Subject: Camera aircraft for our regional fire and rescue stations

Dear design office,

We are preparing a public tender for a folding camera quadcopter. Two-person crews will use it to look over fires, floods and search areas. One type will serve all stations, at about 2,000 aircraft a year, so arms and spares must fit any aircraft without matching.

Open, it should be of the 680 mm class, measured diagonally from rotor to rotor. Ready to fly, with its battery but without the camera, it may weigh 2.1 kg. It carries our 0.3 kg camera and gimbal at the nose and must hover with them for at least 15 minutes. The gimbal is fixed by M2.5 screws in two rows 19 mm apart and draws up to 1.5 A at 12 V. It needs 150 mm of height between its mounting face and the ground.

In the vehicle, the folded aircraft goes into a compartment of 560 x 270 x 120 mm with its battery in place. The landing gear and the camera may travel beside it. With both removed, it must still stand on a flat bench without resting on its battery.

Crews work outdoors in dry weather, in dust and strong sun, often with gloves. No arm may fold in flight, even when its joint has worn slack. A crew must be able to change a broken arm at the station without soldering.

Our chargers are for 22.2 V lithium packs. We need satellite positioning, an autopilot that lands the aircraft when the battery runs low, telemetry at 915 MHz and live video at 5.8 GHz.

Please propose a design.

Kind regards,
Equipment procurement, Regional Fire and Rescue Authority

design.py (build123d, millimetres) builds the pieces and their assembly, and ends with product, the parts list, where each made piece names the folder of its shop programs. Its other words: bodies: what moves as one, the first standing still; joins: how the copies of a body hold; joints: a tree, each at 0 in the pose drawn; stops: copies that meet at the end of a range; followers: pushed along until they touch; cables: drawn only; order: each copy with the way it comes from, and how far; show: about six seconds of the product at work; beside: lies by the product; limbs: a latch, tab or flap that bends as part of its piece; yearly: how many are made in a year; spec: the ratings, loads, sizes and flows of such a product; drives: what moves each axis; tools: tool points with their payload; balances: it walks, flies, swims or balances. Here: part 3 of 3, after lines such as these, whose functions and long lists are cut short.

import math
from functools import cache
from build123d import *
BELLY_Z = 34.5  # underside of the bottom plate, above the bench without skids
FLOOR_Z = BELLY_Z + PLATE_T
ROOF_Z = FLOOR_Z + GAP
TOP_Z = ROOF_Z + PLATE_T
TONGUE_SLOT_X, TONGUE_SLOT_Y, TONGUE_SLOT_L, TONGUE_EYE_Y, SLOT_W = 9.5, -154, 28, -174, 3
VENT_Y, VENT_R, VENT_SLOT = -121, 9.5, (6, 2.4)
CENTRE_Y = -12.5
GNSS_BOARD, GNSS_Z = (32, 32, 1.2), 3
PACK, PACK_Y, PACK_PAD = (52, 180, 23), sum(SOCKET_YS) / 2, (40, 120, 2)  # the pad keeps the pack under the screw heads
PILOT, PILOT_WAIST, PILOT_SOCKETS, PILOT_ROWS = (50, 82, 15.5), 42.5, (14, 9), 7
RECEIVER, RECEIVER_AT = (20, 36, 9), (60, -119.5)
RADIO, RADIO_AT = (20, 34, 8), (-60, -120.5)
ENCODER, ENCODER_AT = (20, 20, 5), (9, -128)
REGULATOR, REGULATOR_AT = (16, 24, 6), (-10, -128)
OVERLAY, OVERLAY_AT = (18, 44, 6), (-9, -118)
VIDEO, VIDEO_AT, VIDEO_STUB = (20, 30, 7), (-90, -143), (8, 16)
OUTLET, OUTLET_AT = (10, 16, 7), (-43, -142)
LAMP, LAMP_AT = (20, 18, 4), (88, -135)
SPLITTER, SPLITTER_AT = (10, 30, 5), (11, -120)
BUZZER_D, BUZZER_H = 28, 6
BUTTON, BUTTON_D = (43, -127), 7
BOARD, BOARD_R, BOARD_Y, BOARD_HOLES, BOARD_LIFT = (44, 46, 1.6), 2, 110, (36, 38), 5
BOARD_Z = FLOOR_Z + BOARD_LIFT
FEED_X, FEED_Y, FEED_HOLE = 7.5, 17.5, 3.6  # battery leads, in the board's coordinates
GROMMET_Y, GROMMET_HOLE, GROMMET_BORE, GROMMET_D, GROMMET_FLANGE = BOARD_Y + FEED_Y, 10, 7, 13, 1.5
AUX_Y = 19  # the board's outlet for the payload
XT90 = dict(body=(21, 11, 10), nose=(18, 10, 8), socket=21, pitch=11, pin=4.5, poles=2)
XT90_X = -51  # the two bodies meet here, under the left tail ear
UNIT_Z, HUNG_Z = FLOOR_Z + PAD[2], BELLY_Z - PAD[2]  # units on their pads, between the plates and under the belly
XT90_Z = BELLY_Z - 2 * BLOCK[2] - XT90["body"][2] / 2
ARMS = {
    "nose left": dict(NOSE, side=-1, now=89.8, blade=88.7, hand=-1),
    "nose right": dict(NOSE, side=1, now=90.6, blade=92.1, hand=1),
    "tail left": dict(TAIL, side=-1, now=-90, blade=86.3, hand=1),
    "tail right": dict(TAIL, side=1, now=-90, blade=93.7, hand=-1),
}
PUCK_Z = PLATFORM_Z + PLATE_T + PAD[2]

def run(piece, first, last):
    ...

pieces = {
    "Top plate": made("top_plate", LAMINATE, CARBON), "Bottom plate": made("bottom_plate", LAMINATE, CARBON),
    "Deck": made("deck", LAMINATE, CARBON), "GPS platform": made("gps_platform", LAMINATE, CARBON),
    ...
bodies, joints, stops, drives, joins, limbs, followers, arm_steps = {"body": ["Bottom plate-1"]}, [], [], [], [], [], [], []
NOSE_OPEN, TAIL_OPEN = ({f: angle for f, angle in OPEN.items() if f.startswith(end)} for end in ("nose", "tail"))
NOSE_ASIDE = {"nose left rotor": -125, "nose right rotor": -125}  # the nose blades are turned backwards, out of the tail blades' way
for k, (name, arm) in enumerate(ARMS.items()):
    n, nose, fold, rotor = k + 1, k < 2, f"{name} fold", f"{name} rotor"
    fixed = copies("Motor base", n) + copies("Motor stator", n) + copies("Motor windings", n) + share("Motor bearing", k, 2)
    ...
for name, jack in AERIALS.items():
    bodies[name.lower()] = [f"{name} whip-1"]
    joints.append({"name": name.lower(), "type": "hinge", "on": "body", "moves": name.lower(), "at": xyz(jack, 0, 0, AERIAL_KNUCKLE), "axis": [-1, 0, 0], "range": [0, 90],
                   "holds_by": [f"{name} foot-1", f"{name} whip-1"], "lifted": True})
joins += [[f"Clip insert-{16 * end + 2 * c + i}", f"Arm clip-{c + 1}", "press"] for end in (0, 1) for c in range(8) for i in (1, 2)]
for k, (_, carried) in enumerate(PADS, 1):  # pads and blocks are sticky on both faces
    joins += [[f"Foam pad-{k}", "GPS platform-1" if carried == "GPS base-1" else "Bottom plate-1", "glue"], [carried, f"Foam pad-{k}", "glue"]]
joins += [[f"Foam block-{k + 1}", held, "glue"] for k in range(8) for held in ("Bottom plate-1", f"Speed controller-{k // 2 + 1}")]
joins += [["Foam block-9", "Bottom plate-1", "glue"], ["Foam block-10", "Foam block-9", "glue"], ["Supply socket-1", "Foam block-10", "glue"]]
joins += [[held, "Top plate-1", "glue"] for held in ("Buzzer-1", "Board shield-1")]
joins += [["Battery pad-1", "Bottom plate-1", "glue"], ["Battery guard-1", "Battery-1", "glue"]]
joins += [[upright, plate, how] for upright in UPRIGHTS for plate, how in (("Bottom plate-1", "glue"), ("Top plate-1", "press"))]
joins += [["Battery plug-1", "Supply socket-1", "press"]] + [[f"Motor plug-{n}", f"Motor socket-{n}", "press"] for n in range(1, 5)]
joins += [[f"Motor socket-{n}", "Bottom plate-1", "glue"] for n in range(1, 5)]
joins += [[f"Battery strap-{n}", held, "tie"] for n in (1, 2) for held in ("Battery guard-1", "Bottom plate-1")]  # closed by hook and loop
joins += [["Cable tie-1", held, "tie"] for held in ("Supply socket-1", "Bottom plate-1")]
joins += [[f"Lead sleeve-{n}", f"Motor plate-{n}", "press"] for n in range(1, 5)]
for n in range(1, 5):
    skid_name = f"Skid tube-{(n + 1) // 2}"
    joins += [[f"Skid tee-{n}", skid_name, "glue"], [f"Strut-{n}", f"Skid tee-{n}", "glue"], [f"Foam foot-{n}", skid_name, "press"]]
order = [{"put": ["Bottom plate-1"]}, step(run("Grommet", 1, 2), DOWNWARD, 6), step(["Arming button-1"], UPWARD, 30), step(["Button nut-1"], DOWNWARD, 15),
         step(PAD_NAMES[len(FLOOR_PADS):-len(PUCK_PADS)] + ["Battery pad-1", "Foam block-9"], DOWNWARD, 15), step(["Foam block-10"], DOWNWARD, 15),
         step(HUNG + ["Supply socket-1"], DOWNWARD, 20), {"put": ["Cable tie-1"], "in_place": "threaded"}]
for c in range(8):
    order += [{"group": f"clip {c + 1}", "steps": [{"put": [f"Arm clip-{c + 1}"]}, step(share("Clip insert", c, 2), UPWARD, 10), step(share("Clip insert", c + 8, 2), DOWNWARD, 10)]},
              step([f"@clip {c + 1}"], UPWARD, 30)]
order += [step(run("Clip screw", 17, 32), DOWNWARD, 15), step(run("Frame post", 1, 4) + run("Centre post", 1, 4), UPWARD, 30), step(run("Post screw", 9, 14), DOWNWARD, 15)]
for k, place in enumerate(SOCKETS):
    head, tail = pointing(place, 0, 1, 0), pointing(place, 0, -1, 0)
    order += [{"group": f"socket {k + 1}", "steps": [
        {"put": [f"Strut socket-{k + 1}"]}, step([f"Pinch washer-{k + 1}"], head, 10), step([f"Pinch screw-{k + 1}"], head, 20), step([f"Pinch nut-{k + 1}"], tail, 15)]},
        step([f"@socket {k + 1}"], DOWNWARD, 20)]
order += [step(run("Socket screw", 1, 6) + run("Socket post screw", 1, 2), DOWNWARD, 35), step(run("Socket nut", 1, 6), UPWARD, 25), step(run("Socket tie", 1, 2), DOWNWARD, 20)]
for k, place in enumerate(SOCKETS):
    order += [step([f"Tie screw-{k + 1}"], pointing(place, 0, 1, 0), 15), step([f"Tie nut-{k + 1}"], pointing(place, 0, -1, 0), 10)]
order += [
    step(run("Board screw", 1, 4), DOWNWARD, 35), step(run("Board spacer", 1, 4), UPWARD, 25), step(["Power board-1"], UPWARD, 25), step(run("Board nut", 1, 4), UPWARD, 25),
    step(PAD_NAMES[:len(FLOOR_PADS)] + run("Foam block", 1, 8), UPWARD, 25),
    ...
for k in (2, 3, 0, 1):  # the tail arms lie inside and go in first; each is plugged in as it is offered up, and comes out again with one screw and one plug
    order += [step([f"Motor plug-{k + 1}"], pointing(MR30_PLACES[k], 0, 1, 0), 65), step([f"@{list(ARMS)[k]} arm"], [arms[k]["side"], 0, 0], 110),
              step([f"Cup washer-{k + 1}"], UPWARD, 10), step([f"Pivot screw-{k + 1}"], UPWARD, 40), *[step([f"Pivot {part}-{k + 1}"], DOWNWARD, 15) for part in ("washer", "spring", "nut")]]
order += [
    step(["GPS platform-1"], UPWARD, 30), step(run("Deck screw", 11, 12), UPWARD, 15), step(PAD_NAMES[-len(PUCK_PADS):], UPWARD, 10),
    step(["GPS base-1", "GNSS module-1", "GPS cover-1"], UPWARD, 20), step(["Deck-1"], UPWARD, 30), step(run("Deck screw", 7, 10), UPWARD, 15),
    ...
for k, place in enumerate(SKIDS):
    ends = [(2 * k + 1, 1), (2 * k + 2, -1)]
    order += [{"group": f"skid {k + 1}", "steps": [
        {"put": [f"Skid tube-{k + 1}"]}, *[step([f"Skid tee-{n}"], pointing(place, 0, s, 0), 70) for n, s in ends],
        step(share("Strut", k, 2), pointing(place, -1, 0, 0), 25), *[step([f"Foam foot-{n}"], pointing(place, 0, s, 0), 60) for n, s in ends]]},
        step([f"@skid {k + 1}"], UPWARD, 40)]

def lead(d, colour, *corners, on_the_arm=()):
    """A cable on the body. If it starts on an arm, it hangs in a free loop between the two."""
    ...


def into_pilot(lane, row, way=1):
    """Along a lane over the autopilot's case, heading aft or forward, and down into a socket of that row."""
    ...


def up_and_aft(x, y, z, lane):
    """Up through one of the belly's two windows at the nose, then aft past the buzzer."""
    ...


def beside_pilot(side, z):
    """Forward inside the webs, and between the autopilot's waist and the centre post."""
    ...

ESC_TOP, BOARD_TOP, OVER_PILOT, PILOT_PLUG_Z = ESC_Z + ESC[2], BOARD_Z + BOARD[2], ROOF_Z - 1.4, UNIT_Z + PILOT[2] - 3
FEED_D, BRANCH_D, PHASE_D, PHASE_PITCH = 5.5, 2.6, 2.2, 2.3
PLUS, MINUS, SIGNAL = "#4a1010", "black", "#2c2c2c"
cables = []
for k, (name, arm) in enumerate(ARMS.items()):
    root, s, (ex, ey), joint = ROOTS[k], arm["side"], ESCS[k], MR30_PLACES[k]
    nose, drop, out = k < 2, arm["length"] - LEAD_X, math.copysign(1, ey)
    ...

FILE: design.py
for s, colour in ((1, PLUS), (-1, MINUS)):
    y, pad_x = GROMMET_Y - s * XT90["pitch"] / 2, s * FEED_X
    loop_x, pack_y = XT90_X - XT90["body"][1] - 20.5 + 3.5 * s, PACK_Y + PACK[1] / 2 - 9.5 + 3.5 * s
    cables += [lead(FEED_D, colour, (-PACK[0] / 2, pack_y, XT90_Z), (loop_x, pack_y, XT90_Z), (loop_x, y, XT90_Z), (XT90_X - XT90["body"][1], y, XT90_Z)),
               lead(FEED_D, colour, (XT90_X + XT90["socket"], y, XT90_Z), (pad_x - 19, y, XT90_Z), (pad_x, GROMMET_Y, XT90_Z), (pad_x, GROMMET_Y, BOARD_Z))]
    x, z = -10 + 0.7 * s, ESC_TOP - 0.7 + 0.7 * s
    cables += [lead(1.2, colour, (s, BOARD_Y + AUX_Y, BOARD_TOP + 6), (s, BOARD_Y + AUX_Y, ROOF_Z - 3.5), (s - 7, 76, ROOF_Z - 3.5), (s - 10, 48, ESC_TOP + 1.5), (s - 25.5, 36, ESC_TOP + 1.5),
                    *beside_pilot(-1, z)[1:], (-26.8, -84, ESC_TOP + 1.5), (x, -102, ESC_TOP + 1.5), (x, REGULATOR_AT[1] + 6, ESC_TOP + 1.5), (x, REGULATOR_AT[1] + 6, UNIT_Z + REGULATOR[2])),
               lead(1.2, colour, (REGULATOR_AT[0] - REGULATOR[0] / 2, -137.5 + 0.7 * s, UNIT_Z + 3), (-25, -140 + 0.7 * s, UNIT_Z + 3), (-25, -140 + 0.7 * s, HUNG_Z - 4),
                    (OUTLET_AT[0] + OUTLET[0] / 2, -140 + 0.7 * s, HUNG_Z - 4))]
    cables.append(lead(1.1, colour, (0.6 * s, VENT_Y + BUZZER_D / 2, ROOF_Z - 3), (0.6 * s, -102, ROOF_Z - 3), *into_pilot(-10.8 + 0.6 * s, 1)))
cables += [
    lead(2, SIGNAL, (0, BOARD_Y - BOARD[1] / 2, BOARD_TOP + 2), (0, 82, BOARD_TOP + 2), (0, 66, OVER_PILOT), (7, 24, OVER_PILOT), (7, 14, ROOF_Z),
         (7, CENTRE_Y + 2 * PILOT_SOCKETS[1], ROOF_Z), (7, CENTRE_Y + 2 * PILOT_SOCKETS[1], PILOT_PLUG_Z)),
    lead(3, "black", (0, VENT_Y + GNSS_BOARD[1] / 2, PUCK_Z + 3.4), (0, -78, PUCK_Z + 3.4), (5.5, -73, TOP_Z + 5), (5.5, CENTRE_Y, TOP_Z + 5), (5.5, CENTRE_Y, PILOT_PLUG_Z)),
    lead(1.4, SIGNAL, (SPLITTER_AT[0], SPLITTER_AT[1] - 12, HUNG_Z - 2), (SPLITTER_AT[0], SPLITTER_AT[1] - 12, HUNG_Z - 10), *up_and_aft(22, -141, HUNG_Z - 10, 20), *into_pilot(7.7, -1)),
    lead(1.4, SIGNAL, (LAMP_AT[0] - 7, LAMP_AT[1], HUNG_Z - LAMP[2]), (LAMP_AT[0] - 7, LAMP_AT[1], HUNG_Z - 12), (BUTTON[0], BUTTON[1] - 10, HUNG_Z - 12),
         (SPLITTER_AT[0], SPLITTER_AT[1] - 6, HUNG_Z - 12), (SPLITTER_AT[0], SPLITTER_AT[1] - 6, HUNG_Z - 2)),
    lead(1.4, SIGNAL, (OVERLAY_AT[0] - OVERLAY[0] / 2, -135, HUNG_Z - 3), *up_and_aft(-23, -135, HUNG_Z - 3, -20), *into_pilot(-5, -2)),
    lead(1.4, SIGNAL, (RADIO_AT[0] + RADIO[0] / 2, -129, HUNG_Z - 2.5), (-38, -129, HUNG_Z - 2.5), *up_and_aft(-27.5, -135, HUNG_Z - 2.5, -23), *into_pilot(-7, -1)),
    lead(1.2, SIGNAL, (OUTLET_AT[0] + OUTLET[0] / 2, -144, HUNG_Z - 3), *up_and_aft(-31, -144, HUNG_Z - 3, -26), *into_pilot(-8.8, 0)),
    lead(1.8, SIGNAL, (OUTLET_AT[0], OUTLET_AT[1] + OUTLET[1] / 2, HUNG_Z - 5.5), (OUTLET_AT[0], -125, HUNG_Z - 5.5), (OVERLAY_AT[0] - OVERLAY[0] / 2, -125, HUNG_Z - 4)),
    lead(1.8, SIGNAL, (OVERLAY_AT[0], -129, HUNG_Z - OVERLAY[2]), (OVERLAY_AT[0], -129, HUNG_Z - 13), (-72, -129, HUNG_Z - 13),
         (VIDEO_AT[0] + 6, -150, HUNG_Z - 13), (VIDEO_AT[0] + 6, -150, HUNG_Z - VIDEO[2]))]
for x, colour in ((1, SIGNAL), (0, PLUS), (-1, MINUS)):  # signal, supply and ground
    cables += [lead(1, colour, (RECEIVER_AT[0] - RECEIVER[0] / 2, x - 135, HUNG_Z - 4.5), (28, x - 135, HUNG_Z - 4.5), (28, x - 135, UNIT_Z + 2.5), (ENCODER_AT[0] + ENCODER[0] / 2, x - 135, UNIT_Z + 2.5)),
               lead(1, colour, (5.2 + x, -122, UNIT_Z + ENCODER[2]), (5.2 + x, -122, ESC_TOP + 1.5), (5.2 + x, -100, ESC_TOP + 1.5), (5.2 + x, -84, OVER_PILOT), *into_pilot(5.2 + x, -2)[1:]),
               lead(1, colour, (BUTTON[0] + x, BUTTON[1] + x, FLOOR_Z + 11), (BUTTON[0] + x, BUTTON[1] + x, ROOF_Z - 3), (24 + x, -102, ROOF_Z - 3), *into_pilot(10.2 + x, 1))]

product = {
    "name": "Folding H-frame camera quadcopter, 680 mm",
    "yearly": 2000,
    "pieces": pieces, "bodies": bodies, "joins": joins, "joints": joints, "stops": stops, "drives": drives, "limbs": limbs, "followers": followers,
    "cables": cables,
    "order": order,
    "balances": True,
    "beside": run("Skid tube", 1, 2) + run("Skid tee", 1, 4) + run("Strut", 1, 4) + run("Foam foot", 1, 4),
    "tools": [{"on": "Bottom plate-1", "at": [0, TONGUE_SLOT_Y, BELLY_Z], "payload_kg": 0.3}],
    "show": [{"move": NOSE_OPEN, "seconds": 1.3}, {"move": NOSE_ASIDE, "seconds": 0.5}, {"move": TAIL_OPEN, "seconds": 1.3},
             {"move": {f"{name} rotor": 2160 for name in ARMS}, "seconds": 3.5, "steady": True}],
    "spec": {"grams": 1900, "volts": 22.2},
}
